Hello,

Our customers run production lines where one operator moves heavy round parts between machines. They lift with chain hoists now, which swing and leave the part hanging crooked. We need a hand-guided, air-powered lift-assist arm that grips the part, carries its weight and lets the operator place it. We expect to sell 120 a year.

It must handle 70 kg within a radius of 2 m of its column, and reach in to 0.8 m. Vertical travel should be at least 550 mm, at 0.4 m/s or more. The parts are dry and 212 to 220 mm in diameter. They are gripped on the outside, from one side, and must also be turned through 90° and held there.

The arm sits on our column. Six M12 bolts come up through the column head on an 84 mm circle, round a 50 mm centring spigot, and air comes up the middle to a G1/4 port. Machines stand all round, so the arm must keep turning without unwinding. The column head takes 2.2 kN m of overturning moment. The operator pushes the arm's mass about too, so keep it under 65 kg.

The lines have filtered air at 0.6 MPa, 0.7 at most, and no electrical supply at the column. Work is indoors, on two shifts.

Safety matters most. If the air fails, the part must stay gripped and must not come down. The gripper must not open while a part hangs, nor close on a hand. If a load is lost, the arm must not rise faster than 0.7 m/s. A parked arm must stay put against a 30 N push at the gripper.

Regards

---

**What 70 kg at 2 m does to the arm**

The part weighs 687 N. At full reach, 2.1 m with the lifting section level, it puts 687 × 2.1 = 1.44 kN m on the column, and the arm's own weight adds nearly 0.6. The total of 2.0 kN m leaves only 0.2 under 2.2, so mass far out is what I must watch.

Gripping from one side holds the part 356 mm ahead of the wrist. With the wrist turned square, that twists the arm with 687 × 0.356 = 245 N m. A rope balancer can't resist this, so the links must be rigid.

**Reaching out to 2 m and in to 0.8 m**

The lengths are 742 mm for the swing arm, 160 for a short link, 180 for the rear head, 540 for the lifting section, 120 for the front head and 356 to the grip centre. They add up to 2,098 mm. At both ends of the lift the 540 mm reach out only 442, which leaves 2,000 mm; a swing arm of 640 mm would stop 0.1 m short there.

A single elbow would save the short link. But with its 160 mm added to the swing arm and a fork that folds 100°, the grip centre stays 0.87 m out, even with the wrist fully turned. Two forks, of about 100° and 103°, bring it in to 0.47 m with 75° at each and 60° at the wrist.

**A lift that stays balanced**

A carriage on the column would have to raise the whole arm and slide under its full moment. A parallelogram near the front raises only the last links and keeps the gripper level. At ±35°, 540 mm links give 2 × 540 × sin 35° = 619 mm.

The cylinder runs from an anchor 115 mm below the rear pivot to the front upper pin. With the anchor straight below the pivot, the cylinder would need 4.2 times the weight at the bottom and 5.3 times at the top, so the operator would feel the balance drift. Moving the anchor 20 mm forward holds the ratio between 4.57 and 4.68.

The part and about 20 kg of arm weigh 880 N, so the cylinder must push 880 × 4.68 = 4.1 kN. A 100 mm bore gives 4.7 kN at 0.6 MPa. An 80 mm bore gives only 3.0 kN.

Two C45 bars of 8 × 30 mm form the lower link. They share about 5.3 kN of compression at the lowest lift. Each buckles at π²EI/L² = 9.1 kN, against 2.7 kN.

The upper link is two folded 5 mm panels, welded along the top, with a welded box inside against the twist. Hollow dowels of 16 mm carry up to 6 kN a side into the pivot pins, at 83 MPa on the panel.

**Swivels moved by hand**

No swivel has a motor; the operator supplies the force. The base turns on a fixed 42CrMo4 spindle in two tapered roller bearings, whose load centres are 68 mm apart, so each takes about 29 kN. The spindle sees 94 MPa at its 60 mm root and about 105 MPa where it steps down to 35 mm under the upper bearing.

Air passes through the spindle into a room between two O-rings, so the base turns without end. A coiled hose would have needed a stop.

Elbow and shoulder share their bearings, 35 mm pins and brakes. At the elbow, 1.2 kN m over 54 mm loads each bearing with 22 kN.

**Parking it, and steering the part**

A lever at the base clamps four steel plates and four linings, for about 200 N m. Levers at elbow and shoulder press a steel disc on a friction ring, for 90 to 100 N m. These are friction brakes, so a hard push slips them without damage.

The handle is fixed to the front head and steers the arm, while the gripper is turned by hand. A sprung pad drags on the wrist with 1.4 kN × 0.35 × 30 mm = 15 N m. The roll axis locks with a plunger at every quarter turn.

**Holding a round part**

A round 70 mm piston would give 2.3 kN at 0.6 MPa. An oval one of 140 × 70 mm gives 5.2 kN in the same height. It drives two slides through 45° slots. After friction I expect at least 1.4 kN a jaw. With dry polyurethane pads, tilted 17° and with a friction of 0.5, that holds 2 × 1.4 × 0.5 / cos 17° = 1.46 kN, twice the part's weight.

The pads form too flat a V to centre the part, so a stop does that: no shim for 220 mm, one 2 mm shim for 216, two for 212.

**When the air fails or a part is lost**

A spring-applied 6 kN rod lock clamps the cylinder, which carries 4.1 kN. A check valve on the gripper keeps the jaws shut. The air it traps leaks away in time, so the gripper's piston needs a spring-applied lock, which adds mass. Open jaws close only while two buttons are held. These are 148 mm apart, so one hand can span them while the other is between the jaws; ISO 13851 asks for at least 260 mm. After lifting a part, they open only once the cylinder pressure has shown that it is set down, or after a reset with a tool. That reset must neither free the jaws nor balance the arm as if empty while a part hangs; its circuit has to be worked out.

Air springs back if a load is lost, so throttles alone aren't enough. A hydraulic damper limits the rod to 130 mm/s, which is 130 × 4.68 = 608 mm/s of vertical speed.

**Making 120 a year**

This volume doesn't repay casting dies. The swing arm and heads are milled from 6061, and the short link and cheek plates from 7075. Deep pockets keep 12 mm corners for a stout cutter. One beside the swing arm's hose way saves 1.4 kg. Pins, brake discs and sleeves are turned. Panels and covers are laser-cut, and folded where they need it.

Bearings, cylinder, damper, valves, gauges, levers, plunger and twist grip are bought.

**Hoses, assembly and service**

One 8 mm and two 4 mm hoses cross elbow and shoulder in a groove of the short link. Two turns of slack lie in a chamber in the swing arm. Six hoses slide through a grommet in the console's nose to the gripper and handle.

Assembly starts at the spindle: swing arm, brake pack, short link, rear head, cylinder, front head and bars. The upper link comes down with its valves and console already piped. Then follow the trunk hoses, wrist, gripper and handle, and last the lower cover. For service the lifting section is raised by 30°, where a thread in each rear plate shows through the side panel, and held with the knob. Without its cylinder it would drop, so two M12 × 30 mm screws from the kit go through the panels into these threads. They share 200 × 540 × cos 30° / 50 = 1.9 kN. Shutting off the air at this point would trap about 0.12 MPa in the cylinder. So the knob is first turned back, which opens the blocking valve but leaves the rod clamped, and the regulator for the empty arm is turned right down to bleed the cylinder. Then the air is shut off, the cover comes off, and the anchor pin slides out sideways to free the cylinder's rear end.

**Check against the brief**

- Radius: met, 2,098 mm with the lifting section level and 2,000 mm at both ends of the lift. Inner reach: met, 0.47 m.
- 70 kg: as drawn, lifting needs 0.52 MPa of the 0.6; strength to be proof-tested. The reserve is small, and the lift shuts down if the supply falls under 0.53 MPa. Each kilogram of gripper lock and roll brake needs 0.006 MPa more, so the shutdown must be set higher, and the lift tested at 0.6 MPa with both fitted.
- Vertical travel: met, 619 mm.
- Lifting speed: throttled to 0.5 m/s; to be tested.
- Speed after a lost load: 0.61 m/s by the damper's rating; to be tested.
- Part diameters: met, but the largest passes the open pads with under 2 mm to spare a side, and a change of size means changing shims. Oily parts are excluded.
- Turning through 90°: met. The roll is undamped, so a part must be gripped at its middle. Off it, the part can swing at someone. There the brief's call for safety is missed, so the roll needs a friction brake, its torque to be worked out.
- Column fit and endless turning: met.
- Overturning moment: 2.0 kN m at rest, under the 2.2. Each kilogram of gripper lock and roll brake adds about 0.02, so it must be worked out again with their mass. Catching a sinking part, the limit is missed: the 6 kN rod lock can pass 2.2, so its stop must be softened and tested: the 0.2 left, or 95 N at 2.1 m, takes at least 0.12 m to stop 90 kg from 0.5 m/s.
- Mass: my budget was 48 kg. The pieces as drawn come nearer 57 kg, still under 65; the gripper lock and roll brake must fit in the other 7; to be weighed.
- Air supply only: met.
- Grip on air failure: missed, as the trapped air leaks away in time. The force of the gripper's lock, its place on the piston and its release have to be worked out.
- Height on air failure, and the jaw interlocks: provided, but for the reset and the closing buttons; to be tested. Not closing on a hand is missed until these buttons are moved at least 260 mm apart. As long as the reset can free the jaws while a part hangs, that interlock is missed. After a false "part lost" signal, the valve is reset with a tool.
- Parking: the rod lock holds the height. Sideways the wrist is weakest, at 14.7 / 0.356 = 41 N against 30; friction to be tested.
- Two-shift life of seals, pads and pivots: to be tested. Fatigue of the upper link's welds and the milled aluminium: to be worked out before release.

**Open points**

The model that follows lacks these changes; all hold up its release:
- safety: gripper lock, reset, roll brake, softer stop, shutdown pressure, spacing of the closing buttons

design.py (build123d, millimetres) builds the pieces and their assembly, and ends with product, the parts list, where each made piece names the folder of its shop programs. Its other words: bodies: what moves as one, the first standing still; joins: how the copies of a body hold; joints: a tree, each at 0 in the pose drawn; stops: copies that meet at the end of a range; loops: pins that close a linkage; followers: pushed along until they touch; cables: drawn only; order: each copy with the way it comes from, and how far; show: about six seconds of the product at work; stands: false if it is held, hung or bolted down; mounted: what a wall, door or bench holds; carries: the load of its use; yearly: how many are made in a year; spec: the ratings, loads, sizes and flows of such a product; drives: what moves each axis; tools: tool points with their payload. Part 1 of 5:

FILE: design.py
"""Hand-guided pneumatic lift-assist arm: 70 kg within a radius of 2 m."""

from math import acos, asin, atan2, cos, degrees, hypot, radians, sin, sqrt, tan

from build123d import *


# ---------------------------------------------------------------- faces and threads
UP, DOWN = Rot(0, 0, 0), Rot(180, 0, 0)  # a place's z points out of the face that it lies on
NEAR, FAR = Rot(90, 0, 0), Rot(-90, 0, 0)
FORE, AFT = Rot(0, 90, 0), Rot(0, -90, 0)
SIDE = {-1: NEAR, 1: FAR}
BOTH = (-1, 1)
BELOW = (Align.CENTER, Align.CENTER, Align.MAX)
ABOVE = (Align.CENTER, Align.CENTER, Align.MIN)
PITCH = {3: 0.5, 4: 0.7, 5: 0.8, 6: 1, 8: 1.25, 10: 1.5, 12: 1.75}
CLEAR = {3: 3.4, 4: 4.5, 5: 5.5, 6: 6.6, 8: 9, 10: 11}
G18, G14 = (9.728, 0.907), (13.157, 1.337)  # ISO 228 pipe threads: diameter, pitch
LEAD = 0.5  # lead-in chamfer
EDGE_BREAK = 0.3  # on the cut edges that a hand meets, unless the piece is tumbled
PRESS, TIGHT, SLIP = 0.04, -0.02, 0.02  # interference of a bearing in aluminium; a reamed hole's oversize that holds a dowel, or lets it in

# ---------------------------------------------------------------- skeleton
SWING_L, LINK_L, REAR_L, BOOM_L, FRONT_L, GRIP_X = 742, 160, 180, 540, 120, 356  # the grip centre reaches 2 m even at both ends of the lift
PIVOT_Z = 43  # upper lift pivots above the middle of the forks
SWING_ANGLE, ELBOW_ANGLE, SHOULDER_ANGLE, WRIST_ANGLE = -66, -8, 74, -51
HANDLE_ANGLE = -42  # the handle is fast to the front head and leans aside, so that the console rises past it
LIFT_RANGE = 35

# ---------------------------------------------------------------- forks and swivels
FORK_Z, CHEEK_Z, CHEEK_PLAY = 50, 33, 0.2  # outer and inner faces of the cheeks
FORK_THROAT, FORK_LEAD = 60, 1
TAPER_D, TAPER_OD, TAPER_W = 35, 62, 18  # tapered roller bearing 32007
CUP_SEAT, CUP_Z, CAGE_ROOM = TAPER_OD - PRESS, 12, (55, 4)
CONE_Z, CONE_SPACER_D, SPACER_GUIDE_D = CUP_Z + TAPER_W, 42, 42.5
PIN_HEAD_D, PIN_SOCKET_Z, PIN_PLAY = 42, 41, 0.04
PIN_THREAD, PIN_HOLLOW = 19, (22, 58)
SHIELD, SHIELD_SEAT = (42.6, 64.06, 2), (64, 1.5)  # keeps the lower cone in the link until the pin is in
LEVER_X, LEVER_STUD, LEVER_REACH, LEVER_THREAD = 35, 20, 95, 13
LEVER_ANGLES = (304, 207, 56)
FRICTION_RING, DISC_RECESS = (64, 88, 2), (89, 4.5)  # the elbow's and the shoulder's disc brake, sunk in the link
DISC_D, DISC_T, DISC_RELIEF = 88.6, 3, (60, 1.5)
PAD_D, PAD_L, PAD_EDGE, PAD_GUIDE, PAD_PEG = 8.4, 7, 0.3, 8.5, (6, 2.5)  # its peg keys the disc to the fork
TRUNK_Y, TRUNK_D = 28, 20  # hose way through the forks

# ---------------------------------------------------------------- base swivel
FLANGE_D, FLANGE_Z, FLANGE_TOP, FLANGE_BEVEL = 112, -82, -60, (5, 10)
FLANGE_PCD, FLANGE_RECESS = 84, (50, 12)
MAIN_D, MAIN_OD, MAIN_W, MAIN_Z = 60, 85, 17, -46  # tapered roller bearing 32912
MAIN_SEAT, MAIN_JOURNAL = MAIN_OD - PRESS, MAIN_D + 0.03
MAIN_SHOULDER, MAIN_CAGE_ROOM = (68, 1), (79, 3)
SPINDLE_FILLETS = (5, 2, 3)  # at the flange, at the feed's step and under the upper bearing
LIP_D, LIP_OD, LIP_W = 85, 100, 9  # wide enough to pass over the main cone
# The rotary air feed is stepped, so that neither of its rings passes the cross hole; they lie in the arm, and the spindle has no groove
FEED_D, FEED_RING_Z, FEED_PLAY, FEED_CORD, FEED_GROOVE = (56, 50), (-22, -1), 0.2, 3, (3.6, 2.5)  # lower, upper; the groove's width and depth
FEED_Z, FEED_LAND_Z, FEED_STEP_Z, FEED_TOP, FEED_LEAD = -12.5, -18, -6, 5, (0.8, 2)
FEED_HOLE_D, FEED_AIR_D, FEED_AIR_Z, FEED_PORT_L = 8, 6, -10, 14
TOP_BEARING_Z, NUT_THREAD, NUT_W, NUT_SPACER = 8, (30, 1.5), 9, (30.5, 3)  # the thread runs on through nut and spacer
CAP_D, CAP_H, CAP_EDGE, CAP_UNDER, CAP_SPIGOT, CAP_PCD, BASE_STUD = 82, 12, 3, 1.5, 4, 72, 16
# The base lock is a pack of plates: steel ones on the spindle's square, and linings with lugs in the arm
BRAKE_D, BRAKE_T, LINING_T, BRAKE_PAIRS, BRAKE_WEAR, PRESSURE_T = 59, 1.5, 2, 4, 1, 5
BRAKE_SQUARE, BRAKE_STUB_D, LINING_BORE, BRAKE_BORE, LUGS, LUG_D, LUG_PLAY = 20, 27, 30, 63, 12, 8, 0.1
SQUARE_PLAY = 0.12  # across the flats, so that the plates slide on the square
NUT_Z = TOP_BEARING_Z + TAPER_W
PACK_Z = NUT_Z + NUT_W + NUT_SPACER[1]
PACK_TOP = PACK_Z + BRAKE_PAIRS * (BRAKE_T + LINING_T)
SQUARE_Z, SPINDLE_TOP, BRAKE_TOP = PACK_Z - LEAD, PACK_TOP - BRAKE_WEAR, PACK_TOP + PRESSURE_T

# ---------------------------------------------------------------- swing arm
SWING_W, SWING_Z, SWING_NOSE, SWING_EDGE = 62, 57.5, 55, 5  # half width, half height
SWING_RAMP, SWING_RAMP_UNDER, SWING_TAPER = (646, 664), (680, 714), 68
SWING_THROAT_R = 6.5
ELBOW_RECESS = (30, 2)
BAY_X, BAY_W, BAY_DEPTH, BAY_R = (90, 424), 41, 105, 12  # valve bay
BAY_WIDE, BAY_RIB_X = 47, (250, 266)  # a rib stays under the middle screws
CHAMBER_X, CHAMBER_W, CHAMBER_DEPTH = (432, 550), 46, 102  # room for a coil of slack hose
PASS_X, PASS_W, PASS_DEPTH = (414, 450), 13, 35  # the hoses' way from the floor of the bay into the chamber
FORK_POCKET_X, FORK_POCKET_Y, FORK_POCKET_W = (562, 652), -18, 28  # lightening from below, beside the hose way; a rib parts it from the chamber
ROOT_POCKET_X, ROOT_POCKET_Y, ROOT_POCKET_W, ROOT_POCKET_DEPTH = (52, 82), 31, 19, 95  # lightening from below
PANEL_T, PANEL_R = 2, 8
TOP_PLATE_X, TOP_PLATE_W = (74, 442), 52
REGULATOR_X, BALANCE_X, MANIFOLD_X = 130, (205, 290), 386
GAUGE_X, GAUGE_PITCH, GAUGE_D, GAUGE_BEZEL = 251, 80, 44, 50
GAUGE_PLATE = (262, 92)
GAUGE_HOLE, GAUGE_RECESS = 46, (53, 8.5)  # a round hole for each gauge leaves the wall its strength
GAUGE_XS = [GAUGE_X + k * GAUGE_PITCH for k in (-1, 0, 1)]

# ---------------------------------------------------------------- short link
LINK_R, LINK_Z, LINK_EDGE = 47, 32, 1
LINK_GROOVE = (22, 11)  # hose groove in the far side: height, depth
LINK_POCKET_X, LINK_POCKET_W, LINK_POCKET_DEPTH = (44, 116), 26, 58  # lightening from below
CLIP = (14, 54, 1.5)
DISC_Z = LINK_Z - DISC_RECESS[1] + FRICTION_RING[2]
PAD_Z = DISC_Z + DISC_T

# ---------------------------------------------------------------- heads, and parallelogram (its x, z from the upper pivot)
HEAD_W, HEAD_EDGE, BOSS_R = 49, 3, 28.5
HEAD_RAMP, HEAD_STEP_Z = (88, 125), 62
HEAD_SHOULDER_X, HEAD_FACE_X, BELLY_R = 134, 156, 168
HEAD_HOLLOW_Z, HEAD_HOLLOW = (-38, -66), (25, 36)  # lightening holes from the front
HEAD_POCKET_X, HEAD_POCKET_W, HEAD_POCKET_Z = (70, 132), 39, -14  # lightening from below
HEAD_BORE_L = 88  # two blind lightening holes beside the hose way
NOSE_HOLLOW_Z, NOSE_HOLLOW = (0, -29), (25, 30)  # lightening holes from behind
NOSE_W, NOSE_THROAT, NOSE_BELLY_R = 42, 45, 115
NOSE_SHOULDER_X, NOSE_FACE_X, ROOF_R, ROOF_ANGLE = -67, -88, 23.5, 105
PLATE_Y, PLATE_T = 40, 12
PLATE_OUT = PLATE_Y + PLATE_T
LOWER_PIVOT = (6, -85)
ANCHOR, ANCHOR_D, ANCHOR_L = (20, -115), 20, 100
PROP, PROP_LIFT, PROP_D = (20, -46), 30, 12  # raised so far, the lifting section is held up for service by a loose screw on each side
PROP_IN_BOOM = (PROP[0] * cos(radians(PROP_LIFT)) + PROP[1] * sin(radians(PROP_LIFT)), PROP[1] * cos(radians(PROP_LIFT)) - PROP[0] * sin(radians(PROP_LIFT)))
PLATE_TOE, PLATE_KNEE, ANCHOR_SCREW_L = 8, 50, 12  # front edge of the rear plates
UPPER_D, UPPER_OD, LOWER_D, LOWER_OD = 25, 32, 20, 26  # pins, and needle bearings HK2512 and HK2010
LOWER_W = 10
UPPER_PIN_THREAD, LOWER_PIN_THREAD, UPPER_PIN_LEAD, UPPER_PIN_BORE = (12, 29), (5, 13), 1, 10.2
PIVOT_BUSH, PIVOT_SOCKET = (13, 16, 12), 7.5  # a hollow dowel carries each pivot's load from the side panel into the pin
UPPER_SEAT, LOWER_SEAT = UPPER_OD - PRESS, LOWER_OD - PRESS
REAR_SCREWS = [(-37, 2 - 30 * k) for k in range(6)]
FRONT_SCREWS = [(43, -3 - 31 * k) for k in range(4)]
REAR_DOWELS, FRONT_DOWELS = [(-37, -13), (-37, -133)], [(43, -18.5), (43, -80.5)]
BAR_Y, BAR_T, BAR_H, BAR_SOCKET, BAR_RECESS = 56, 8, 30, 3, (10.5, 3)
END_PLAY, BAR_PLAY = 0.1, 0.3  # a side; the lower link floats between its washers
SPACER_OD = {"pivot": 36, "eye": 32, "anchor": 28, "bar": 28}

# ---------------------------------------------------------------- upper link and lower cover
HOOD_Y, HOOD_T, HOOD_BEND, HOOD_TOP, HOOD_BOTTOM = 65, 5, 6.5, 35, -113
HOOD_END_R, HOOD_TOP_X, HOOD_BOTTOM_X = (30, 25), (-3, BOOM_L), (-14, 521)  # rear, front
HOOD_OUT, HOOD_TANGENT = HOOD_Y + HOOD_T, HOOD_TOP - HOOD_T - HOOD_BEND
HOOD_SHOULDER_X = (-sqrt(HOOD_END_R[0] ** 2 - HOOD_TANGENT**2), BOOM_L + sqrt(HOOD_END_R[1] ** 2 - HOOD_TANGENT**2))
SEAM_X, SEAM_PITCH, SEAM_Z, SEAM_HOLE = -5, 85.5, -105.5, 6
SEAM = [(SEAM_X + k * SEAM_PITCH, SEAM_Z) for k in range(7)]
GROMMET_AT, GROMMET_D = (66, 26), 30
BOX_X, BOX_Z, BOX_SLOPE, BOX_T, BOX_BEND, BOX_DRAIN = (88, 268), -22, 10, 4, 5, 5  # closes the upper link against twisting
COVER_T, COVER_BEND, COVER_HEEL, COVER_SLOPE, COVER_L = 1.5, 2, (-22, -176.5), 6.2, 546
COVER_TOP = [(517, -99), (-16, -99)]
COVER_CHIN = (-39, -163, 12)

# ---------------------------------------------------------------- lift cylinder, 100 mm bore
CYL_BORE, CYL_OD, CYL_ROD, CYL_STROKE, CYL_PISTON, CYL_BUFFER = 100, 110, 25, 134, 20, 3
CYL_START, CYL_CAP, EYE_W, EYE_R, EYE_L = 65, 22, 30, 22, 62
ROD_LOCK_D, ROD_LOCK_L, CYL_VENT_Z = 70, 90, -44
EYE_THREAD, EYE_THREAD_L, JAM_NUT_H = (20, 1.5), 26, 10
ROD_LOCK_SPIGOT, ROD_LOCK_PCD = (34, 3), 54
SUPPLY_MPA, MOST_MPA = 0.6, 0.7
# A hydraulic damper lies beside the cylinder, between a bracket on the rod lock and a yoke on the rod
DAMPER_R, DAMPER_ANGLE, DAMPER_D, DAMPER_BORE, DAMPER_L, DAMPER_NOSE = 68, 27, 24, 20, 178, (16, 1.5)
DAMPER_STROKE, DAMPER_PISTON, DAMPER_GLAND, DAMPER_ROD, DAMPER_STUD = 140, 12, 8, 10, (8, 19)
BRACKET_T, BRACKET_LOBES = 10, (15, 10)  # round the damper and round the end valve
YOKE_T, YOKE_SOCKET, YOKE_HUB_R, YOKE_LOBES, YOKE_STEP = 18, 14, 20, (8, 6), (56, 8)  # the step makes room for the damper's nut
# The yoke presses the end valve's plunger over the last 5 mm of the way down
END_VALVE_AT, END_VALVE, END_NOSE, END_PLUNGER, END_TRAVEL = (40, -26), (16, 30), (10, 1), (4, 11), 7


def cylinder_length(lift):
    """From the anchor to the front upper pivot."""
    return hypot(BOOM_L * cos(radians(lift)) - ANCHOR[0], BOOM_L * sin(radians(lift)) - ANCHOR[1])


CYL_L = cylinder_length(0)
CYL_ANGLE = degrees(atan2(-ANCHOR[1], BOOM_L - ANCHOR[0]))
CYL_IN = CYL_L + (CYL_STROKE - cylinder_length(-LIFT_RANGE) - cylinder_length(LIFT_RANGE)) / 2  # stroke behind the piston
CYL_ROOM = (CYL_START + CYL_CAP, CYL_START + CYL_CAP + CYL_STROKE + CYL_PISTON + 2 * CYL_BUFFER)
CYL_END = CYL_ROOM[1] + CYL_CAP
BRACKET_X, YOKE_X = CYL_END + ROD_LOCK_L, CYL_L - EYE_L - JAM_NUT_H - YOKE_T

# ---------------------------------------------------------------- console
CONSOLE_X, CONSOLE_W, CONSOLE_EDGE = 28, 53, 4
DECK_Z, DECK_T, EAR_Z, EAR_R, EAR_SLOPE = 93, 6, 125, 33, (145, 207, 60)
CONSOLE_NOSE_X, CONSOLE_NOSE_R = 452, 95
TRAY_X, TRAY_W = (38, 150), 40
TRAY_Z = 78
EAR_HOLE = (57, 98, 16)
CAVITY_X, CAVITY_W, DUCT_X, DUCT_Z = (160, 484), 46, 48, 72
TUNNEL_Y, TUNNEL_Z, HOSE_GROMMET_X, HOSE_GROMMET_LIP = (16, 46), 56, (490, 512), 3
BUNDLE_Y, BUNDLE_Z, HOSE_PLAY = 31, 44, 0.6  # the six hoses that leave the nose, each by its y and z in the bundle and its diameter
BUNDLE = {"feelers": (4, 4, 4), "present": (4, -3, 4), "A": (-2.5, -3.5, 6), "B": (-2.5, 3, 6), "feed": (-10, -1, 4), "trim": (-10, 3.2, 4)}
BUTTON_X, BUTTON_PITCH, BUTTON_Y, PANEL_HOLE = 356, 74, 22, 22.5
VALVES_AT, VALVE_H = ((128, -26), (128, 27), (210, -22), (210, 20)), 30  # amplifier, selector, jaw valve and memory
STACKED = (44, 32, 17)  # the two-hand valve lies on the jaw valve, and the guard valve on the memory
CELL, CELL_X, CELL_PITCH = (18, 28, 20), 290, 24  # five small logic valves in a row
OVERRIDE_Z, OVERRIDE_D = 15, 6  # a hole in the far flank lets a tool reach the memory's override

# ---------------------------------------------------------------- wrist
NECK_R, NECK_Z, NECK_X, WRIST_PLAY = 37, 32.5, 55, 0.2
WRIST_WASHER, CROSS_PIN, CROSS_PIN_Y = (26, 44, 1.5), (8, 60), 36
WASHER_Z = CHEEK_Z - WRIST_WASHER[2]
WRIST_SHOULDER_Z, WRIST_COLLAR_D, WRIST_BUSH = 45, 20, (23, 27, 1.5)
WRIST_STOP_X, WRIST_STOP_Y, WRIST_STOP_Z = 36.5, (24, 36), 10  # two lugs in the throat stop the neck before the plunger meets a side panel
NOSE_PLUG_X, NOSE_PLUG, NOSE_PLUG_L, NOSE_THREAD_L = -30, (16, 1.5), 7, 10
WRIST_DISC, WRIST_DISC_ROOM, WRIST_DISC_PCD = (44.2, 76, 5), 77, 60
WRIST_PAD, WRIST_PAD_GUIDE, WRIST_SPRING, WRIST_SPRING_FREE = (14.3, 4.5), 14.5, (7.2, 14, 5.1), 5.7
WRIST_DISC_Z, NOSE_PLUG_Z = NECK_Z - WRIST_DISC[2], NECK_Z + WRIST_PAD[1] + WRIST_SPRING[2] + NOSE_PLUG_L
SUNK_HEAD = (11.2, 3.1, 3)  # ISO 10642 M5: diameter, height, key
HUB_X, HUB_D, ADAPTER_X = 56, 86, 90
ROLL_OD, ROLL_W, ROLL_SHOULDER_D, ROLL_CAGE_ROOM = 55, 14, 41, (50, 3)  # tapered roller bearing 32907
ROLL_SEAT, ROLL_BEARING_X, ROLL_END_X = ROLL_OD - PRESS, (57, 85), 112  # the thread ends two pitches past its nut
HUB_WEB_D, PLUNGER_IN = 36, 10  # the web guides the index pin close to the neck
PLUNGER_X, PLUNGER_Z, PLUNGER_THREAD, PLUNGER_PIN, PLUNGER_LIFT, INDEX_DEPTH = 78, 41.5, (10, 1), 6, 6, 6
PLUNGER_SPOT = 20
ROLL_RANGE, ROLL_STOP_R, ROLL_GROOVE, ROLL_PIN, ROLL_PIN_IN = (-90, 180), 32.5, (6.5, 5.5), (6, 18), 12

# ---------------------------------------------------------------- gripper
BODY_X, BODY_W, BODY_Z, BODY_BEVEL = (109, 210), 86, 45, (181, 26)
BODY_BOLT, BODY_BOLT_X, BODY_DOWEL_Y = (68, 35), 173, 80
SENSOR_SLOT = (21, 3, 4)  # y, width, depth
PORTS = ((122, -36), (158, 36))
OVAL, OVAL_END_X, OVAL_PLAY, OVAL_LEAD = (140, 70), 161, 0.2, 0.8  # piston bore
LID_FLANGE, LID_T, PISTON_X, PISTON_T, PISTON_BOSS = (3, 2), 8, 124, 12, (30, 7, 5)
LID_RECESS = (32, 4)  # room for the end of the neck
OVAL_GROOVE, ROD_D, ROD_SEAT, ROD_GROOVE = (4, 2.3), 14, 2, (17.3, 2.6)
ROD_STUD, ROD_RELIEF, ROD_THREAD = (8, 12), (2, 6.2), (5, 12)  # the rod is solid, so no air passes its seal
SLOT_X, SLOT_Z, SLIDE_PLAY = (168, 184), (21, 14), 0.04
# The slides run on four strips of PTFE-faced bronze. These cure on a ground gauge bar as wide as the slot, so the epoxy takes up the tolerances
LINER_T, BOND_LINE = 1, 0.1
LINED_X = (SLOT_X[0] - LINER_T - BOND_LINE, SLOT_X[1] + LINER_T + BOND_LINE)
SLIDE_Y, SLIDE_X, SLIDE_FORK = (21, 100), 204, (8, 60.5, 5.5)
SLIDE_NOSE, NOSE_ROOT_R = (209.5, 57.5), 4  # closes the wedge slot, beside the finger's root, whose corner is rounded to match
SLIDE_RELIEF = (3.5, 13.4, 0.5)  # width, floor and corner radius of the grinding wheel's run-out
LEDGE_RELIEF = (5.5, 11.9, 2)  # the run-out is rounder under the short ledge that the wedge slot cuts off
JAW_STROKE, WEDGE_PIN, WEDGE_AT = 20, (7.98, 26), (177, 30.5)  # the pins are ground to 8 f7
ROLLER_D, ROLLER_Z, WEDGE_BUSH = 12, (8.1, 13.6), (8.02, 10, 15)  # each pin turns in a bush to ISO 3547 in an H7 seat, with a roller on both its ends
CROSSHEAD_X, CROSSHEAD_W, CROSSHEAD_Z, CROSSHEAD_SEAT = (168.5, 183.5), 40, 7.9, 178.5
STOP_PLATE, STOP_D, STOP_L, STOP_RECESS = (64, 50, 5), 42, 31, (12, 11)
STOP_SHIM = 2  # shims set the stop to centre the work between the pads: none for 220 mm, one for 216, two for 212
FINGER_T, FINGER_W, FINGER_ROOT, FINGER_BOLTS = 24, 19, (232, 58, 122), (68, 89)
FINGER_BACK, FINGER_FLAT, FINGER_EDGE = [(304, 158), (379, 158)], 136, 1
GRIP_PAD, GRIP_PAD_AT, GRIP_PAD_TILT, GRIP_PAD_HOLES, GRIP_PAD_EDGE = (48, 26, 9), (35, 127), 17, 29, 1.5
SENSE_AT, SENSE_TILT, SENSE_HOLES = (304, 143), 12, 20
FEELER_X, FEELER_L, FEELER_ANGLE = 19, 38, 47  # work that the pads hold presses the roller 2 mm aside

# ---------------------------------------------------------------- handle
BASE_Z, BASE_R, BASE_PIVOT = 58, 14, -24.5
STUD_FLATS, STUD_D, STUD_DRILL, STUD_LEAD = 16, 18, 15.5, 1.5  # a hexagon carries the steering torque
STEM_L, STEM_ANGLE, TUBE_D, TUBE_WALL = 308, 42, 22, 2
TONGUE_T, TONGUE_R, TONGUE_D, TONGUE_HOLE = 10, 12.5, 21.5, 6.2
LOCK_R, LOCK_PIN, CLEVIS_RECESS = 8.5, (4, 24), 3  # two opposite pins through each clevis keep the stem's lean
SLEEVE_D, SLEEVE_X, SLEEVE_FLOOR, SLEEVE_BOLT = 28, (17, 66), 22, 32
TEE_L, TEE_LUG, TEE_RISE, TEE_FLOOR = 32, 24, 37, 3
HANDLE_BAR_L, TWIST_X, TWIST_W, GRIP_L, GRIP_D = 225, -43, 32, 136, 34

# ---------------------------------------------------------------- where the links stand
SWING = Pos(0, 0, -PIVOT_Z - COVER_HEEL[1]) * Rot(0, 0, SWING_ANGLE)  # the flange is bolted to the user's column
LINK = SWING * Pos(SWING_L, 0, 0) * Rot(0, 0, ELBOW_ANGLE)
REAR = LINK * Pos(LINK_L, 0, 0) * Rot(0, 0, SHOULDER_ANGLE)
BOOM = REAR * Pos(REAR_L, 0, PIVOT_Z)
TIP = BOOM * Pos(BOOM_L, 0, 0)
FRONT = TIP * Pos(FRONT_L, 0, -PIVOT_Z)
WRIST = FRONT * Rot(0, 0, WRIST_ANGLE)
HANDLE = FRONT * Rot(0, 0, HANDLE_ANGLE)
LOWER = Pos(LOWER_PIVOT[0], 0, LOWER_PIVOT[1])
CYLINDER = BOOM * Pos(ANCHOR[0], 0, ANCHOR[1]) * Rot(0, -CYL_ANGLE, 0)
EYE = CYLINDER * Pos(CYL_L, 0, 0) * NEAR
COVER_IN_BOOM = Pos(COVER_HEEL[0], 0, COVER_HEEL[1]) * Rot(0, -COVER_SLOPE, 0)
STEM_FOOT = HANDLE * Pos(BASE_PIVOT, 0, BASE_Z + BASE_R)
STEM = STEM_FOOT * Rot(0, STEM_ANGLE - 180, 0)
STEM_ENDS = [STEM, STEM * Pos(STEM_L, 0, 0) * Rot(0, 180, 0)]
TEE = STEM_FOOT * Pos(-STEM_L * cos(radians(STEM_ANGLE)), 0, STEM_L * sin(radians(STEM_ANGLE)) + TEE_RISE)
JAWS = [WRIST * Rot(180, 0, 0), WRIST]  # near, far
SWIVELS = [LINK, LINK * Pos(LINK_L, 0, 0)]

# ---------------------------------------------------------------- hole patterns, each in its piece's own frame
FLANGE_BOLTS = [Rot(0, 0, 60 * k) * Pos(FLANGE_PCD / 2, 0, FLANGE_Z) * DOWN for k in range(6)]
FEED_OUTLET = Pos(FEED_D[1] / 2, 0, FEED_AIR_Z) * FORE
CAP_SCREWS = [Rot(0, 0, 45 + 90 * k) * Pos(CAP_PCD / 2, 0, SWING_Z) for k in range(4)]
LUG_SEATS = [Rot(0, 0, 360 / LUGS * k) * Pos(BRAKE_BORE / 2, 0, SWING_Z) for k in range(LUGS)]
TOP_SCREWS = [Pos(x, s * y, SWING_Z) for x, y in ((82, 38), (258, 47), (434, 38)) for s in BOTH]
MANIFOLD_SCREWS = [Pos(a * 25, b * 26, 0) for a in BOTH for b in BOTH]
GAUGE_SCREWS = [Pos(GAUGE_X + x, -SWING_W, s * z) * NEAR for x, z in ((-124, 30), (0, 40), (124, 30)) for s in BOTH]
CHAMBER_SCREWS = [Pos(x, s * (CHAMBER_W + 5), -SWING_Z) * DOWN for x in (CHAMBER_X[0] + 10, CHAMBER_X[1] - 16) for s in BOTH]
BRACKET, YOKE = (Pos(x, 0, 0) * FORE * Rot(0, 0, DAMPER_ANGLE) for x in (BRACKET_X, YOKE_X))
BRACKET_SCREWS = [Rot(0, 0, 45 + 90 * k) * Pos(ROD_LOCK_PCD / 2, 0, 0) for k in range(4)]
DAMPER_SEAT, END_SEAT = Pos(DAMPER_R, 0, 0), Pos(*END_VALVE_AT, 0)
ROD_LOCK_PORT = Pos(CYL_END + 30, 0, 0) * Rot(135, 0, 0) * Pos(0, 0, ROD_LOCK_D / 2 - 2)
CLIP_SCREWS = [Pos(LINK_L / 2, LINK_R, s * 20) * FAR for s in BOTH]
CONSOLE_SCREWS = [Pos(x, y, HOOD_TOP) * DOWN for x, y in ((39, -30), (39, 30), (498, -34))]
GROMMETS = [Pos(GROMMET_AT[0], s * GROMMET_AT[1], HOOD_TOP) for s in BOTH]
VALVE_SCREWS = [Pos(s * 14, s * 12, 0) for s in BOTH]
AMPLIFIER, SELECTOR, JAW_VALVE, MEMORY = (Pos(*at, HOOD_TOP) for at in VALVES_AT)
TWO_HAND, GUARD = (valve * Pos(0, 0, VALVE_H) for valve in (JAW_VALVE, MEMORY))
SHUTTLE, LOCK_VALVE, GRIP_VALVE, PROVING, VENT = CELLS = [Pos(CELL_X + k * CELL_PITCH, 0, HOOD_TOP) for k in range(5)]
CELL_SCREWS = [Pos(0, s * 9, 0) for s in BOTH]
SINGLE_THREADS, STACK_THREADS = ([valve * p for valve in valves for p in VALVE_SCREWS] for valves in ((AMPLIFIER, SELECTOR), (JAW_VALVE, MEMORY)))
CELL_THREADS = [cell * p for cell in CELLS for p in CELL_SCREWS]
VALVE_THREADS = [*SINGLE_THREADS, *STACK_THREADS, *CELL_THREADS]
GREEN_BUTTONS, RED_BUTTONS = ([Pos(BUTTON_X + k * BUTTON_PITCH, s * BUTTON_Y, DECK_Z) for k in BOTH] for s in (1, -1))
HOLD_KNOB = Pos(BUTTON_X, 0, DECK_Z)
PANEL_HOLES = [*GREEN_BUTTONS, *RED_BUTTONS, HOLD_KNOB]
WRIST_DISC_SCREWS = [Rot(0, 0, s * 25) * Pos(WRIST_DISC_PCD / 2, 0, 0) for s in BOTH]
INDEX_HOLES = [Rot(90 * k, 0, 0) * Pos(PLUNGER_X, 0, TAPER_D / 2) for k in range(4)]
BODY_BOLTS = [Pos(0, a * BODY_BOLT[0], b * BODY_BOLT[1]) * FORE for a in BOTH for b in BOTH]
BODY_DOWELS = [Pos(BODY_X[0], s * BODY_DOWEL_Y, 0) for s in BOTH]
BODY_PORTS = [Pos(x, y, BODY_Z) for x, y in PORTS]
STOP_SCREWS = [Pos(BODY_X[1], a * 26, b * 19.5) * FORE for a in BOTH for b in BOTH]
FINGER_SCREWS = [Pos(SLIDE_X, y, 0) * FORE for y in FINGER_BOLTS]
FINGER_DOWEL = Pos(SLIDE_X, sum(FINGER_BOLTS) / 2, 0)
GRIP_PADS = [Pos(GRIP_X + s * GRIP_PAD_AT[0], GRIP_PAD_AT[1], 0) * Rot(0, 0, -s * GRIP_PAD_TILT) * NEAR for s in BOTH]
GRIP_PAD_SCREWS = [Pos(s * GRIP_PAD_HOLES / 2, 0, 0) for s in BOTH]
SENSORS = [Pos(*SENSE_AT, 0) * Rot(0, 0, SENSE_TILT) * face * Pos(0, 0, FINGER_T / 2) for face in (DOWN, UP)]
SENSOR_SCREWS = [Pos(s * SENSE_HOLES / 2, 0, 0) for s in BOTH]


def on_side(points, y, side):
    """Places on the face at side * y, from (x, z) points."""
    return [Pos(x, side * y, z) * SIDE[side] for x, z in points]


def lifted(places, by):
    """The same places, so far out of their faces."""
    return [place * Pos(0, 0, by) for place in places]


# ================================================================ features, for use inside BuildPart
def hole(places, d, depth, lead=0):
    with Locations(*places):
        Cylinder(d / 2, depth, align=BELOW, mode=Mode.SUBTRACT)
        if lead:
            Cone(d / 2, d / 2 + lead, lead, align=BELOW, mode=Mode.SUBTRACT)


def tapped(places, d, depth, pitch=None):
    """A blind thread, drilled three pitches deeper."""
    pitch = pitch or PITCH[d]
    hole(places, d, depth)
    hole(places, round(d - pitch, 1), depth + 3 * pitch)


def boss(places, d, height):
    with Locations(*places):
        Cylinder(d / 2, height, align=ABOVE)


def block(x, y, z, mode=Mode.ADD):
    """A box between two values on each axis; one value stands for -value to +value."""
    x, y, z = (sorted(v) if isinstance(v, tuple) else (-v, v) for v in (x, y, z))
    with Locations((x[0], y[0], z[0])):
        Box(x[1] - x[0], y[1] - y[0], z[1] - z[0], align=(Align.MIN,) * 3, mode=mode)


def pocket(x, half_w, z, r, y=0):
    with BuildSketch(Plane.XY.offset(min(z))) as floor:
        with Locations((sum(x) / 2, y)):
            RectangleRounded(x[1] - x[0], 2 * half_w, r)
    extrude(floor.sketch, amount=abs(z[1] - z[0]), mode=Mode.SUBTRACT)


def outline(*corners):
    """A face through (u, v) corners; a third number rounds that corner."""
    with BuildSketch() as face:
        with BuildLine():
            Polyline(*[c[:2] for c in corners], close=True)
        make_face()
        for c in corners:
            if len(c) > 2:
                fillet(face.vertices().sort_by_distance(c[:2])[0], c[2])
    return face.sketch


def turned(*corners, mode=Mode.ADD):
    """Revolves (radius, z) corners about z."""
    revolve(Plane.XZ * outline(*corners), Axis.Z, mode=mode)


def across(face, half_w, mode=Mode.ADD):
    """Extrudes a side view (x, z) to both sides."""
    extrude(Plane.XZ * face, amount=half_w, both=True, mode=mode)


def along(face, x, mode=Mode.ADD):
    """Extrudes an end view (y, z) from one x to another."""
    extrude(Plane.YZ.offset(x[0]) * face, amount=x[1] - x[0], dir=(1, 0, 0), mode=mode)


def hexagon(flats, z, mode=Mode.ADD, turn=0):
    with BuildSketch(Plane.XY.offset(z[0])) as six:
        RegularPolygon(flats / 2, 6, major_radius=False, rotation=turn)
    extrude(six.sketch, amount=z[1] - z[0], mode=mode)


def oval(grow=0):
    """The gripper's bore, grown so much a side."""
    with BuildSketch() as face:
        SlotOverall(OVAL[0] + 2 * grow, OVAL[1] + 2 * grow)
    return face.sketch


def ring(bore, outside, length):
    with BuildPart() as part:
        boss([UP], outside, length)
        hole([DOWN], bore, length)
    return part.part


def rims(part):
    """The edges in which the upright walls of a part meet its top and bottom."""
    walls = [f for f in part.faces() if abs(f.normal_at().Z) < 1e-6]
    return ShapeList(e for f in walls for e in f.edges() if abs(e.tangent_at(0.5).Z) < 0.999)


def fork_seats(x):
    """A swivel pin's head in the lower cheek, its end and its screw in the upper one."""
    hole([Pos(x, 0, -FORK_Z) * DOWN], PIN_HEAD_D, FORK_Z, LEAD)
    hole([Pos(x, 0, CHEEK_Z) * DOWN], TAPER_D, PIN_SOCKET_Z - CHEEK_Z)
    hole([Pos(x, 0, FORK_Z)], CLEAR[10], FORK_Z)


def lever_seat(x):
    """A clamp lever's thread in the upper cheek, over the plain bore that guides its pad."""
    hole([Pos(x, 0, FORK_Z)], 10, LEVER_THREAD)
    hole([Pos(x, 0, FORK_Z)], PAD_GUIDE, FORK_Z)


def fork_mouth(tip, z):
    """The lead-in at the tips of a fork's cheeks, from the side."""
    out = FORK_LEAD if tip > 0 else -FORK_LEAD
    return outline((tip - out, z[0]), (tip + out, z[0] - 2 * FORK_LEAD), (tip + out, z[1] + 2 * FORK_LEAD), (tip - out, z[1]))


# ================================================================ base swivel
SPINDLE_PROFILE = [
    (FLANGE_D / 2 - FLANGE_BEVEL[0], FLANGE_Z), (FLANGE_D / 2, FLANGE_Z + FLANGE_BEVEL[1]), (FLANGE_D / 2, FLANGE_TOP - 1),
    (FLANGE_D / 2 - 1, FLANGE_TOP), (MAIN_JOURNAL / 2, FLANGE_TOP, SPINDLE_FILLETS[0]), (MAIN_JOURNAL / 2, MAIN_Z + MAIN_W - 1),
    (FEED_D[0] / 2, MAIN_Z + MAIN_W + MAIN_CAGE_ROOM[1], SPINDLE_FILLETS[0]), (FEED_D[0] / 2, FEED_LAND_Z - FEED_LEAD[1]), (FEED_D[0] / 2 - FEED_LEAD[0], FEED_LAND_Z),
    (FEED_D[1] / 2, FEED_LAND_Z, SPINDLE_FILLETS[1]), (FEED_D[1] / 2, FEED_TOP - FEED_LEAD[1]), (FEED_D[1] / 2 - FEED_LEAD[0], FEED_TOP), (TAPER_D / 2, FEED_TOP, SPINDLE_FILLETS[2]),
    (TAPER_D / 2, NUT_Z - 3.5), (TAPER_D / 2 - LEAD, NUT_Z - 3), (NUT_THREAD[0] / 2, NUT_Z - 3), (NUT_THREAD[0] / 2, SQUARE_Z - 1), (NUT_THREAD[0] / 2 - 1, SQUARE_Z),
    (BRAKE_STUB_D / 2, SQUARE_Z), (BRAKE_STUB_D / 2, SPINDLE_TOP - 1), (BRAKE_STUB_D / 2 - 1, SPINDLE_TOP)]
FEED_GROOVES = [(z, FEED_GROOVE[0], d + 2 * FEED_GROOVE[1]) for z, d in zip(FEED_RING_Z, FEED_D)]  # middle, width, diameter
SPINDLE_RELIEF = (NUT_Z - 1.5, 3, NUT_THREAD[0] - 2.2)


def groove(z, width, d):
    turned((d / 2, z - width / 2), (d / 2 + 5, z - width / 2), (d / 2 + 5, z + width / 2), (d / 2, z + width / 2), mode=Mode.SUBTRACT)


def make_base_spindle():
    with BuildPart() as part:
        turned((0, FLANGE_Z), *SPINDLE_PROFILE, (0, SPINDLE_TOP))
        groove(*SPINDLE_RELIEF)
        with BuildSketch(Plane.XY.offset(SQUARE_Z)):
            Circle(TAPER_D / 2)
            Rectangle(BRAKE_SQUARE - SQUARE_PLAY, BRAKE_SQUARE - SQUARE_PLAY, mode=Mode.SUBTRACT)
        extrude(amount=SPINDLE_TOP - SQUARE_Z, mode=Mode.SUBTRACT)
        hole([Pos(0, 0, FLANGE_Z) * DOWN], *FLANGE_RECESS, LEAD)
        tapped([Pos(0, 0, FLANGE_Z + FLANGE_RECESS[1]) * DOWN], G14[0], 12, G14[1])  # air inlet, G1/4 to ISO 228
        hole([Pos(0, 0, FLANGE_Z) * DOWN], FEED_HOLE_D, FEED_AIR_Z - FLANGE_Z + 4)
        hole([FEED_OUTLET], FEED_AIR_D, FEED_D[1] / 2)
        hole(FLANGE_BOLTS, 12, FLANGE_TOP - FLANGE_Z)
    return part.part


def make_spindle_collar():  # pressed on over the root fillet: it is the main cone's shoulder and the lip seal's land
    bore, relief, land = MAIN_D / 2, SPINDLE_FILLETS[0] + LEAD, MAIN_Z - MAIN_SHOULDER[1]
    with BuildPart() as part:
        turned((bore + relief, FLANGE_TOP), (LIP_D / 2, FLANGE_TOP), (LIP_D / 2, land - 1), (LIP_D / 2 - LEAD, land), (MAIN_SHOULDER[0] / 2, land),
               (MAIN_SHOULDER[0] / 2, MAIN_Z), (bore, MAIN_Z), (bore, FLANGE_TOP + relief))
    return part.part


def make_nut_spacer():  # carries the plate pack on the locknut, over the end of the thread
    return ring(NUT_SPACER[0], BRAKE_D, NUT_SPACER[1])


def make_spindle_cap():
    top, under, spigot = SWING_Z + CAP_H, SWING_Z - CAP_SPIGOT, BRAKE_BORE / 2 - 0.05
    with BuildPart() as part:
        turned((0, under), (spigot - LEAD, under), (spigot, under + LEAD), (spigot, SWING_Z), (CAP_D / 2 - CAP_UNDER, SWING_Z), (CAP_D / 2, SWING_Z + CAP_UNDER),
               (CAP_D / 2, top, CAP_EDGE), (0, top))
        hole([Pos(0, 0, under) * DOWN], BRAKE_D, CAP_SPIGOT)  # guides the pressure plate
        hole([Pos(0, 0, top)], 10, CAP_H)
        hole(lifted(CAP_SCREWS, CAP_H), CLEAR[4], CAP_H)
        hole(lifted(CAP_SCREWS, CAP_H), 8, 4.5)
    return part.part


def make_brake_plate():
    with BuildPart() as part:
        with BuildSketch():
            Circle(BRAKE_D / 2)
            Rectangle(BRAKE_SQUARE, BRAKE_SQUARE, mode=Mode.SUBTRACT)
        extrude(amount=BRAKE_T)
    return part.part


def make_brake_lining():
    with BuildPart() as part:
        with BuildSketch() as face:
            Circle(BRAKE_D / 2)
            for turn in range(0, 180, 360 // LUGS):
                SlotCenterToCenter(BRAKE_BORE, LUG_D - LUG_PLAY, rotation=turn)
            fillet(face.vertices().filter_by(lambda v: abs(hypot(v.X, v.Y) - BRAKE_D / 2) < 0.01), 2.2)
            Circle(LINING_BORE / 2, mode=Mode.SUBTRACT)
        extrude(amount=LINING_T)
    return part.part


def make_pressure_plate():
    with BuildPart() as part:
        boss([UP], BRAKE_D - 1, PRESSURE_T)
    return part.part


# ================================================================ swing arm
def swing_plan():
    """The swing arm from above: it narrows to a round nose at both ends."""
    slant = hypot(SWING_TAPER, SWING_W)
    taper = asin(SWING_W / slant) - asin(SWING_NOSE / slant)
    x, y = SWING_NOSE * sin(taper), SWING_NOSE * cos(taper)
    with BuildSketch() as plan:
        with BuildLine():
            for s in BOTH:
                Polyline((-x, s * y), (SWING_TAPER, s * SWING_W), (SWING_L - SWING_TAPER, s * SWING_W), (SWING_L + x, s * y))
            ThreePointArc((-x, y), (-SWING_NOSE, 0), (-x, -y))
            ThreePointArc((SWING_L + x, y), (SWING_L + SWING_NOSE, 0), (SWING_L + x, -y))
        make_face()
        fillet(plan.vertices().filter_by(lambda v: abs(v.Y) > SWING_W - 0.1), 60)
    return plan.sketch


def swing_profile():
    """The swing arm from the side: it steps down to its fork."""
    back, end = -SWING_NOSE - 1, SWING_L + SWING_NOSE + 1
    return outline((back, -SWING_Z), (SWING_RAMP_UNDER[0], -SWING_Z, 40), (SWING_RAMP_UNDER[1], -FORK_Z, 40), (end, -FORK_Z),
                   (end, FORK_Z), (SWING_RAMP[1], FORK_Z, 12), (SWING_RAMP[0], SWING_Z, 12), (back, SWING_Z))


FORK_GAP = (-CHEEK_Z - CHEEK_PLAY, CHEEK_Z)


def swing_slot(end):
    """The fork from the side, with a lead-in at its tips."""
    (low, high), throat, mouth = FORK_GAP, SWING_L - FORK_THROAT, SWING_L + SWING_NOSE - FORK_LEAD
    return outline((throat, low, SWING_THROAT_R), (mouth, low), (end, low + mouth - end), (end, high + end - mouth), (mouth, high), (throat, high, SWING_THROAT_R))

def make_swing_arm():
    end, throat = SWING_L + SWING_NOSE, SWING_L - FORK_THROAT
    with BuildPart() as part:
        extrude(swing_plan(), amount=SWING_Z + 1, both=True)
        across(swing_profile(), SWING_W + 1, Mode.INTERSECT)
        fillet(rims(part), SWING_EDGE)
        across(swing_slot(end + 1), SWING_W, Mode.SUBTRACT)
        fork_seats(SWING_L)
        hole([Pos(SWING_L, 0, FORK_Z)], *ELBOW_RECESS)
        lever_seat(SWING_L - LEVER_X)
        # the base swivel from below: lip seal, main bearing, room for its cage, and both bores of the rotary feed
        hole([Pos(0, 0, -SWING_Z) * DOWN], LIP_OD, LIP_W, LEAD)
        hole([Pos(0, 0, LIP_W - SWING_Z) * DOWN], MAIN_SEAT, SWING_Z - LIP_W + MAIN_Z + MAIN_W, LEAD)
        hole([Pos(0, 0, MAIN_Z + MAIN_W) * DOWN], *MAIN_CAGE_ROOM)
        feed = MAIN_Z + MAIN_W + MAIN_CAGE_ROOM[1]
        hole([Pos(0, 0, feed) * DOWN], FEED_D[0] + FEED_PLAY, FEED_STEP_Z - feed, LEAD)
        hole([Pos(0, 0, FEED_STEP_Z) * DOWN], FEED_D[1] + FEED_PLAY, SWING_Z, LEAD)
        for z, width, d in FEED_GROOVES:
            hole([Pos(0, 0, z + width / 2)], d, width)
        # and from above: the lock's plates and lugs, the upper bearing and room for its cage
        hole([Pos(0, 0, SWING_Z)], BRAKE_BORE, SWING_Z - NUT_Z, LEAD)
        hole(LUG_SEATS, LUG_D, SWING_Z - PACK_Z + BRAKE_WEAR)
        hole([Pos(0, 0, NUT_Z)], CUP_SEAT, TAPER_W, LEAD)
        hole([Pos(0, 0, TOP_BEARING_Z)], *CAGE_ROOM)
        tapped(CAP_SCREWS, 4, 12)
        # valve bay, gauge holes, hose chamber and lightening
        pocket(BAY_X, BAY_W, (SWING_Z, SWING_Z - BAY_DEPTH), BAY_R)
        for x in zip((BAY_X[0], BAY_RIB_X[1]), (BAY_RIB_X[0], BAY_X[1])):
            pocket(x, BAY_WIDE, (SWING_Z, SWING_Z - BAY_DEPTH), BAY_R)
        hole(lifted(GAUGES, -PANEL_T), GAUGE_HOLE, SWING_W - BAY_W)
        hole(lifted(GAUGES, -PANEL_T), *GAUGE_RECESS)
        pocket(CHAMBER_X, CHAMBER_W, (-SWING_Z, CHAMBER_DEPTH - SWING_Z), BAY_R)
        pocket(PASS_X, PASS_W, (-SWING_Z, PASS_DEPTH - SWING_Z), BAY_R, TRUNK_Y)
        pocket(FORK_POCKET_X, FORK_POCKET_W, (-SWING_Z, CHAMBER_DEPTH - SWING_Z), BAY_R, FORK_POCKET_Y)
        for s in BOTH:
            pocket(ROOT_POCKET_X, ROOT_POCKET_W, (-SWING_Z, ROOT_POCKET_DEPTH - SWING_Z), BAY_R, s * ROOT_POCKET_Y)
        tapped([*TOP_SCREWS, *GAUGE_SCREWS, *CHAMBER_SCREWS], 4, 9.5)
        # air from the spindle to the bay (G1/4 plug and G1/8 port to ISO 228), and the hose way to the fork
        hole([Pos(-SWING_NOSE, 0, FEED_Z) * AFT], G14[0], 14)
        hole([Pos(-SWING_NOSE, 0, FEED_Z) * AFT], round(G14[0] - G14[1], 1), SWING_NOSE + BAY_X[0] - FEED_PORT_L)
        hole([Pos(BAY_X[0], 0, FEED_Z) * FORE], G18[0], FEED_PORT_L)
        hole([Pos(throat, TRUNK_Y, 0) * FORE], TRUNK_D, throat - CHAMBER_X[1] + BAY_R)
    return part.part


def panel(size, r, holes, thickness=PANEL_T):
    """A flat plate about its own middle, with (x, y, diameter) holes."""
    with BuildPart() as part:
        with BuildSketch():
            RectangleRounded(*size, r)
            for x, y, d in holes:
                with Locations((x, y)):
                    Circle(d / 2, mode=Mode.SUBTRACT)
        extrude(amount=thickness)
    return part.part


def holes_in(plate, places, d):
    return [(*tuple((plate.inverse() * p).position)[:2], d) for p in places]


TOP_PLATE = Pos(sum(TOP_PLATE_X) / 2, 0, SWING_Z)
SIDE_PLATE = Pos(GAUGE_X, -SWING_W, 0) * NEAR
CHAMBER_PLATE = Pos((PASS_X[0] + CHAMBER_X[1]) / 2, 0, -SWING_Z) * DOWN
CLIP_PLATE = Pos(LINK_L / 2, LINK_R, 0) * FAR
REGULATOR, MANIFOLD = Pos(REGULATOR_X, 0, SWING_Z), Pos(MANIFOLD_X, 0, SWING_Z)
BALANCERS = [Pos(x, 0, SWING_Z) for x in BALANCE_X]
GAUGES = [Pos(x, -SWING_W - PANEL_T, 0) * NEAR for x in GAUGE_XS]


def make_regulator_plate():
    holes = [*holes_in(TOP_PLATE, [*TOP_SCREWS, *(MANIFOLD * p for p in MANIFOLD_SCREWS)], CLEAR[4]),
             *holes_in(TOP_PLATE, [REGULATOR], 32.5), *holes_in(TOP_PLATE, BALANCERS, 12.5)]
    return panel((TOP_PLATE_X[1] - TOP_PLATE_X[0], 2 * TOP_PLATE_W), PANEL_R, holes)


def make_gauge_plate():
    return panel(GAUGE_PLATE, PANEL_R, [*holes_in(SIDE_PLATE, GAUGE_SCREWS, CLEAR[4]), *holes_in(SIDE_PLATE, GAUGES, GAUGE_D + 0.5)])


def make_chamber_cover():
    size = (CHAMBER_X[1] - PASS_X[0] + 6, 2 * (SWING_W - SWING_EDGE))
    return panel(size, PANEL_R, holes_in(CHAMBER_PLATE, CHAMBER_SCREWS, CLEAR[4]), COVER_T)


# ================================================================ short link and its swivels
def make_short_link():
    with BuildPart() as part:
        with BuildSketch():
            with Locations((LINK_L / 2, 0)):
                SlotCenterToCenter(LINK_L, 2 * LINK_R)
        extrude(amount=LINK_Z, both=True)
        chamfer(rims(part), LINK_EDGE)
        for x in (0, LINK_L):
            for face, (d, depth) in ((UP, DISC_RECESS), (DOWN, SHIELD_SEAT)):
                end = Pos(x, 0, 0) * face
                hole([end * Pos(0, 0, LINK_Z)], d, depth)
                hole([end * Pos(0, 0, LINK_Z - depth)], CUP_SEAT, LINK_Z - depth - CUP_Z, LEAD)
                hole([end * Pos(0, 0, CUP_Z)], *CAGE_ROOM)
            hole([Pos(x, 0, LINK_Z)], SPACER_GUIDE_D, 2 * LINK_Z)
        block((-LINK_R, LINK_L + LINK_R), (LINK_R - LINK_GROOVE[1], LINK_R), LINK_GROOVE[0] / 2, Mode.SUBTRACT)
        pocket(LINK_POCKET_X, LINK_POCKET_W, (-LINK_Z, LINK_POCKET_DEPTH - LINK_Z), BAY_R)
        tapped(CLIP_SCREWS, 4, 10)
    return part.part


def make_hose_clip():
    return panel(CLIP[:2], 3, holes_in(CLIP_PLATE, CLIP_SCREWS, CLEAR[4]), CLIP[2])


PIN_PROFILE = [((PIN_HEAD_D - PIN_PLAY) / 2 - LEAD, -FORK_Z), ((PIN_HEAD_D - PIN_PLAY) / 2, LEAD - FORK_Z), ((PIN_HEAD_D - PIN_PLAY) / 2, -CONE_Z - LEAD),
               ((PIN_HEAD_D - PIN_PLAY) / 2 - LEAD, -CONE_Z), (TAPER_D / 2, -CONE_Z), (TAPER_D / 2, CHEEK_Z - 2), ((TAPER_D - PIN_PLAY) / 2, CHEEK_Z - 1),
               ((TAPER_D - PIN_PLAY) / 2, PIN_SOCKET_Z - 1.5), ((TAPER_D - PIN_PLAY) / 2 - 1, PIN_SOCKET_Z - 0.5)]


def make_swivel_pin():
    with BuildPart() as part:
        turned((0, -FORK_Z), *PIN_PROFILE, (0, PIN_PROFILE[-1][1]))
        tapped([Pos(0, 0, PIN_PROFILE[-1][1])], 10, PIN_THREAD)
        hole([Pos(0, 0, -FORK_Z) * DOWN], *PIN_HOLLOW)
    return part.part


def sleeve(bore, outside, length):
    """A turned spacer with a lead-in at both ends of its bore."""
    with BuildPart() as part:
        turned((bore / 2 + LEAD, 0), (outside / 2, 0), (outside / 2, length), (bore / 2 + LEAD, length), (bore / 2, length - LEAD), (bore / 2, LEAD))
    return part.part


def make_cone_spacer():  # ground to suit its own pair of bearings in their link, for 0.03 mm of preload
    return sleeve(TAPER_D + 0.1, CONE_SPACER_D, 2 * CUP_Z)


def make_cone_washer():
    return sleeve(TAPER_D + 0.1, CONE_SPACER_D, CHEEK_Z - CONE_Z)


def make_bearing_shield():
    bore, outside, t = SHIELD
    with BuildPart() as part:
        turned((bore / 2, 0), (outside / 2, 0), (outside / 2, t - PAD_EDGE), (outside / 2 - PAD_EDGE, t), (bore / 2, t))
    return part.part


DISC_KEY = Pos(LEVER_X, 0, DISC_T)


def make_brake_disc():  # it also shields the upper bearing and centres the cone washer
    with BuildPart() as part:
        boss([UP], DISC_D, DISC_T)
        hole([DOWN], *DISC_RELIEF)
        hole([DOWN], CONE_SPACER_D + 0.2, DISC_T)
        hole([DISC_KEY], PAD_PEG[0] + SLIP, DISC_T)
    return part.part


def plain_pin(d, length, lead=LEAD):
    """A chamfered round piece, centred on its length."""
    turned((0, -length / 2), (d / 2 - lead, -length / 2), (d / 2, lead - length / 2), (d / 2, length / 2 - lead), (d / 2 - lead, length / 2), (0, length / 2))


def make_brake_pad():
    with BuildPart() as part:
        r, peg, tip = PAD_D / 2, PAD_PEG[0] / 2, -PAD_PEG[1]
        turned((0, tip), (peg - LEAD, tip), (peg, tip + LEAD), (peg, 0), (r, 0), (r, PAD_L - PAD_EDGE), (r - PAD_EDGE, PAD_L), (0, PAD_L))
    return part.part


# ================================================================ heads and cheek plates
def corner_near(sketch, u, v):
    return sketch.vertices().sort_by_distance((u, v))[0]


def rear_profile():
    """The rear head from the side."""
    with BuildSketch() as side:
        add(outline((-HEAD_W - 1, -FORK_Z), (HEAD_FACE_X, -FORK_Z), (HEAD_FACE_X, PIVOT_Z - BOSS_R), (REAR_L, PIVOT_Z - BOSS_R), (REAR_L, HEAD_STEP_Z),
                    (HEAD_RAMP[1], HEAD_STEP_Z, 10), (HEAD_RAMP[0], FORK_Z, 12), (-HEAD_W - 1, FORK_Z)))
        with BuildSketch(mode=Mode.PRIVATE) as belly:
            with Locations((REAR_L, PIVOT_Z)):
                Circle(BELLY_R)
            add(outline((0, -FORK_Z), (0, -BELLY_R), (HEAD_FACE_X, -BELLY_R), (HEAD_FACE_X, -FORK_Z)), mode=Mode.INTERSECT)
        add(belly.sketch)
        with Locations((REAR_L, PIVOT_Z)):
            Circle(BOSS_R)
        fillet(corner_near(side, REAR_L - sqrt(BELLY_R**2 - (PIVOT_Z + FORK_Z) ** 2), -FORK_Z), 28)
        fillet(corner_near(side, REAR_L - sqrt(BOSS_R**2 - (HEAD_STEP_Z - PIVOT_Z) ** 2), HEAD_STEP_Z), 14)
        fillet(corner_near(side, HEAD_FACE_X, PIVOT_Z - BOSS_R), 11)
    return side.sketch


def front_profile():
    """The front head from the side; its boss is a roof over the rod eye."""
    lip = (-FRONT_L + 2 * BOSS_R * cos(radians(ROOF_ANGLE)), PIVOT_Z + 2 * BOSS_R * sin(radians(ROOF_ANGLE)))
    with BuildSketch() as side:
        with Locations((-FRONT_L, PIVOT_Z)):
            Circle(NOSE_BELLY_R)
        add(outline((-FRONT_L, -NOSE_BELLY_R), (0, -NOSE_BELLY_R), (0, -FORK_Z), (-FRONT_L, -FORK_Z)), mode=Mode.INTERSECT)
        add(outline((-FRONT_L, -FORK_Z), (NOSE_W + 1, -FORK_Z), (NOSE_W + 1, FORK_Z), (-FRONT_L, FORK_Z)))
        with Locations((-FRONT_L, PIVOT_Z)):
            Circle(BOSS_R)
        fillet(corner_near(side, sqrt(NOSE_BELLY_R**2 - (PIVOT_Z + FORK_Z) ** 2) - FRONT_L, -FORK_Z), 14)
        fillet(corner_near(side, BOSS_R - FRONT_L, FORK_Z), 14)
        with Locations((-FRONT_L, PIVOT_Z)):
            Circle(ROOF_R, mode=Mode.SUBTRACT)
        add(outline(lip, (-2 * FRONT_L, lip[1]), (-2 * FRONT_L, -NOSE_BELLY_R), (NOSE_FACE_X, -NOSE_BELLY_R), (NOSE_FACE_X, PIVOT_Z - ROOF_R, 11),
                    (ROOF_R - FRONT_L, PIVOT_Z), (-FRONT_L, PIVOT_Z)), mode=Mode.SUBTRACT)
    return side.sketch


def head_body(profile, half_w, shoulder_x):
    """A head's fork end, round in plan and with rounded edges, and behind its shoulder the tongue that the cheek plates lie on."""
    way = 1 if shoulder_x > 0 else -1
    with BuildPart() as part:
        Cylinder(half_w, 4 * BELLY_R)
        block((0, shoulder_x), half_w, 2 * BELLY_R)
        across(profile, half_w + 1, Mode.INTERSECT)
        fillet(rims(part).filter_by(lambda e: abs(e.center().X - shoulder_x) > 1e-3), HEAD_EDGE)
        across(profile & outline((shoulder_x, -BELLY_R), (way * BOOM_L, -BELLY_R), (way * BOOM_L, BELLY_R), (shoulder_x, BELLY_R)), PLATE_Y)
    return part.part


def plate_seats(pivot, screws, dowels):
    for side in BOTH:
        tapped([pivot * p for p in on_side(screws, PLATE_Y, side)], 6, 21)
        hole([pivot * p for p in on_side(dowels, PLATE_Y, side)], 8 + TIGHT, 14, LEAD)


REAR_PIVOT, FRONT_PIVOT = Pos(REAR_L, 0, PIVOT_Z), Pos(-FRONT_L, 0, PIVOT_Z)
HEAD_HOLLOWS = [Pos(HEAD_FACE_X, 0, z) * FORE for z in HEAD_HOLLOW_Z]
HEAD_BORES = [Pos(HEAD_FACE_X + 5, y, 0) * FORE for y in (0, -TRUNK_Y)]
NOSE_HOLLOWS = [Pos(NOSE_FACE_X, 0, z) * AFT for z in NOSE_HOLLOW_Z]
WRIST_GAP, CROSS_PIN_Z = (-CHEEK_Z, CHEEK_Z + WRIST_PLAY), -(CHEEK_Z + FORK_Z) / 2


def make_rear_head():
    with BuildPart() as part:
        add(head_body(rear_profile(), HEAD_W, HEAD_SHOULDER_X))
        block((-HEAD_W, FORK_THROAT), HEAD_W, FORK_GAP, Mode.SUBTRACT)
        across(fork_mouth(-HEAD_W, FORK_GAP), HEAD_W, Mode.SUBTRACT)
        fork_seats(0)
        lever_seat(LEVER_X)
        hole([Pos(FORK_THROAT, TRUNK_Y, 0) * AFT], TRUNK_D, HEAD_FACE_X - FORK_THROAT + 5)
        hole(HEAD_BORES, TRUNK_D, HEAD_BORE_L)
        pocket(HEAD_POCKET_X, HEAD_POCKET_W, (-BELLY_R, HEAD_POCKET_Z), BAY_R)
        hole(HEAD_HOLLOWS, *HEAD_HOLLOW)
        hole([REAR_PIVOT * Pos(0, PLATE_Y, 0) * FAR], UPPER_D + 2, 2 * PLATE_Y)
        plate_seats(REAR_PIVOT, REAR_SCREWS, REAR_DOWELS)
    return part.part
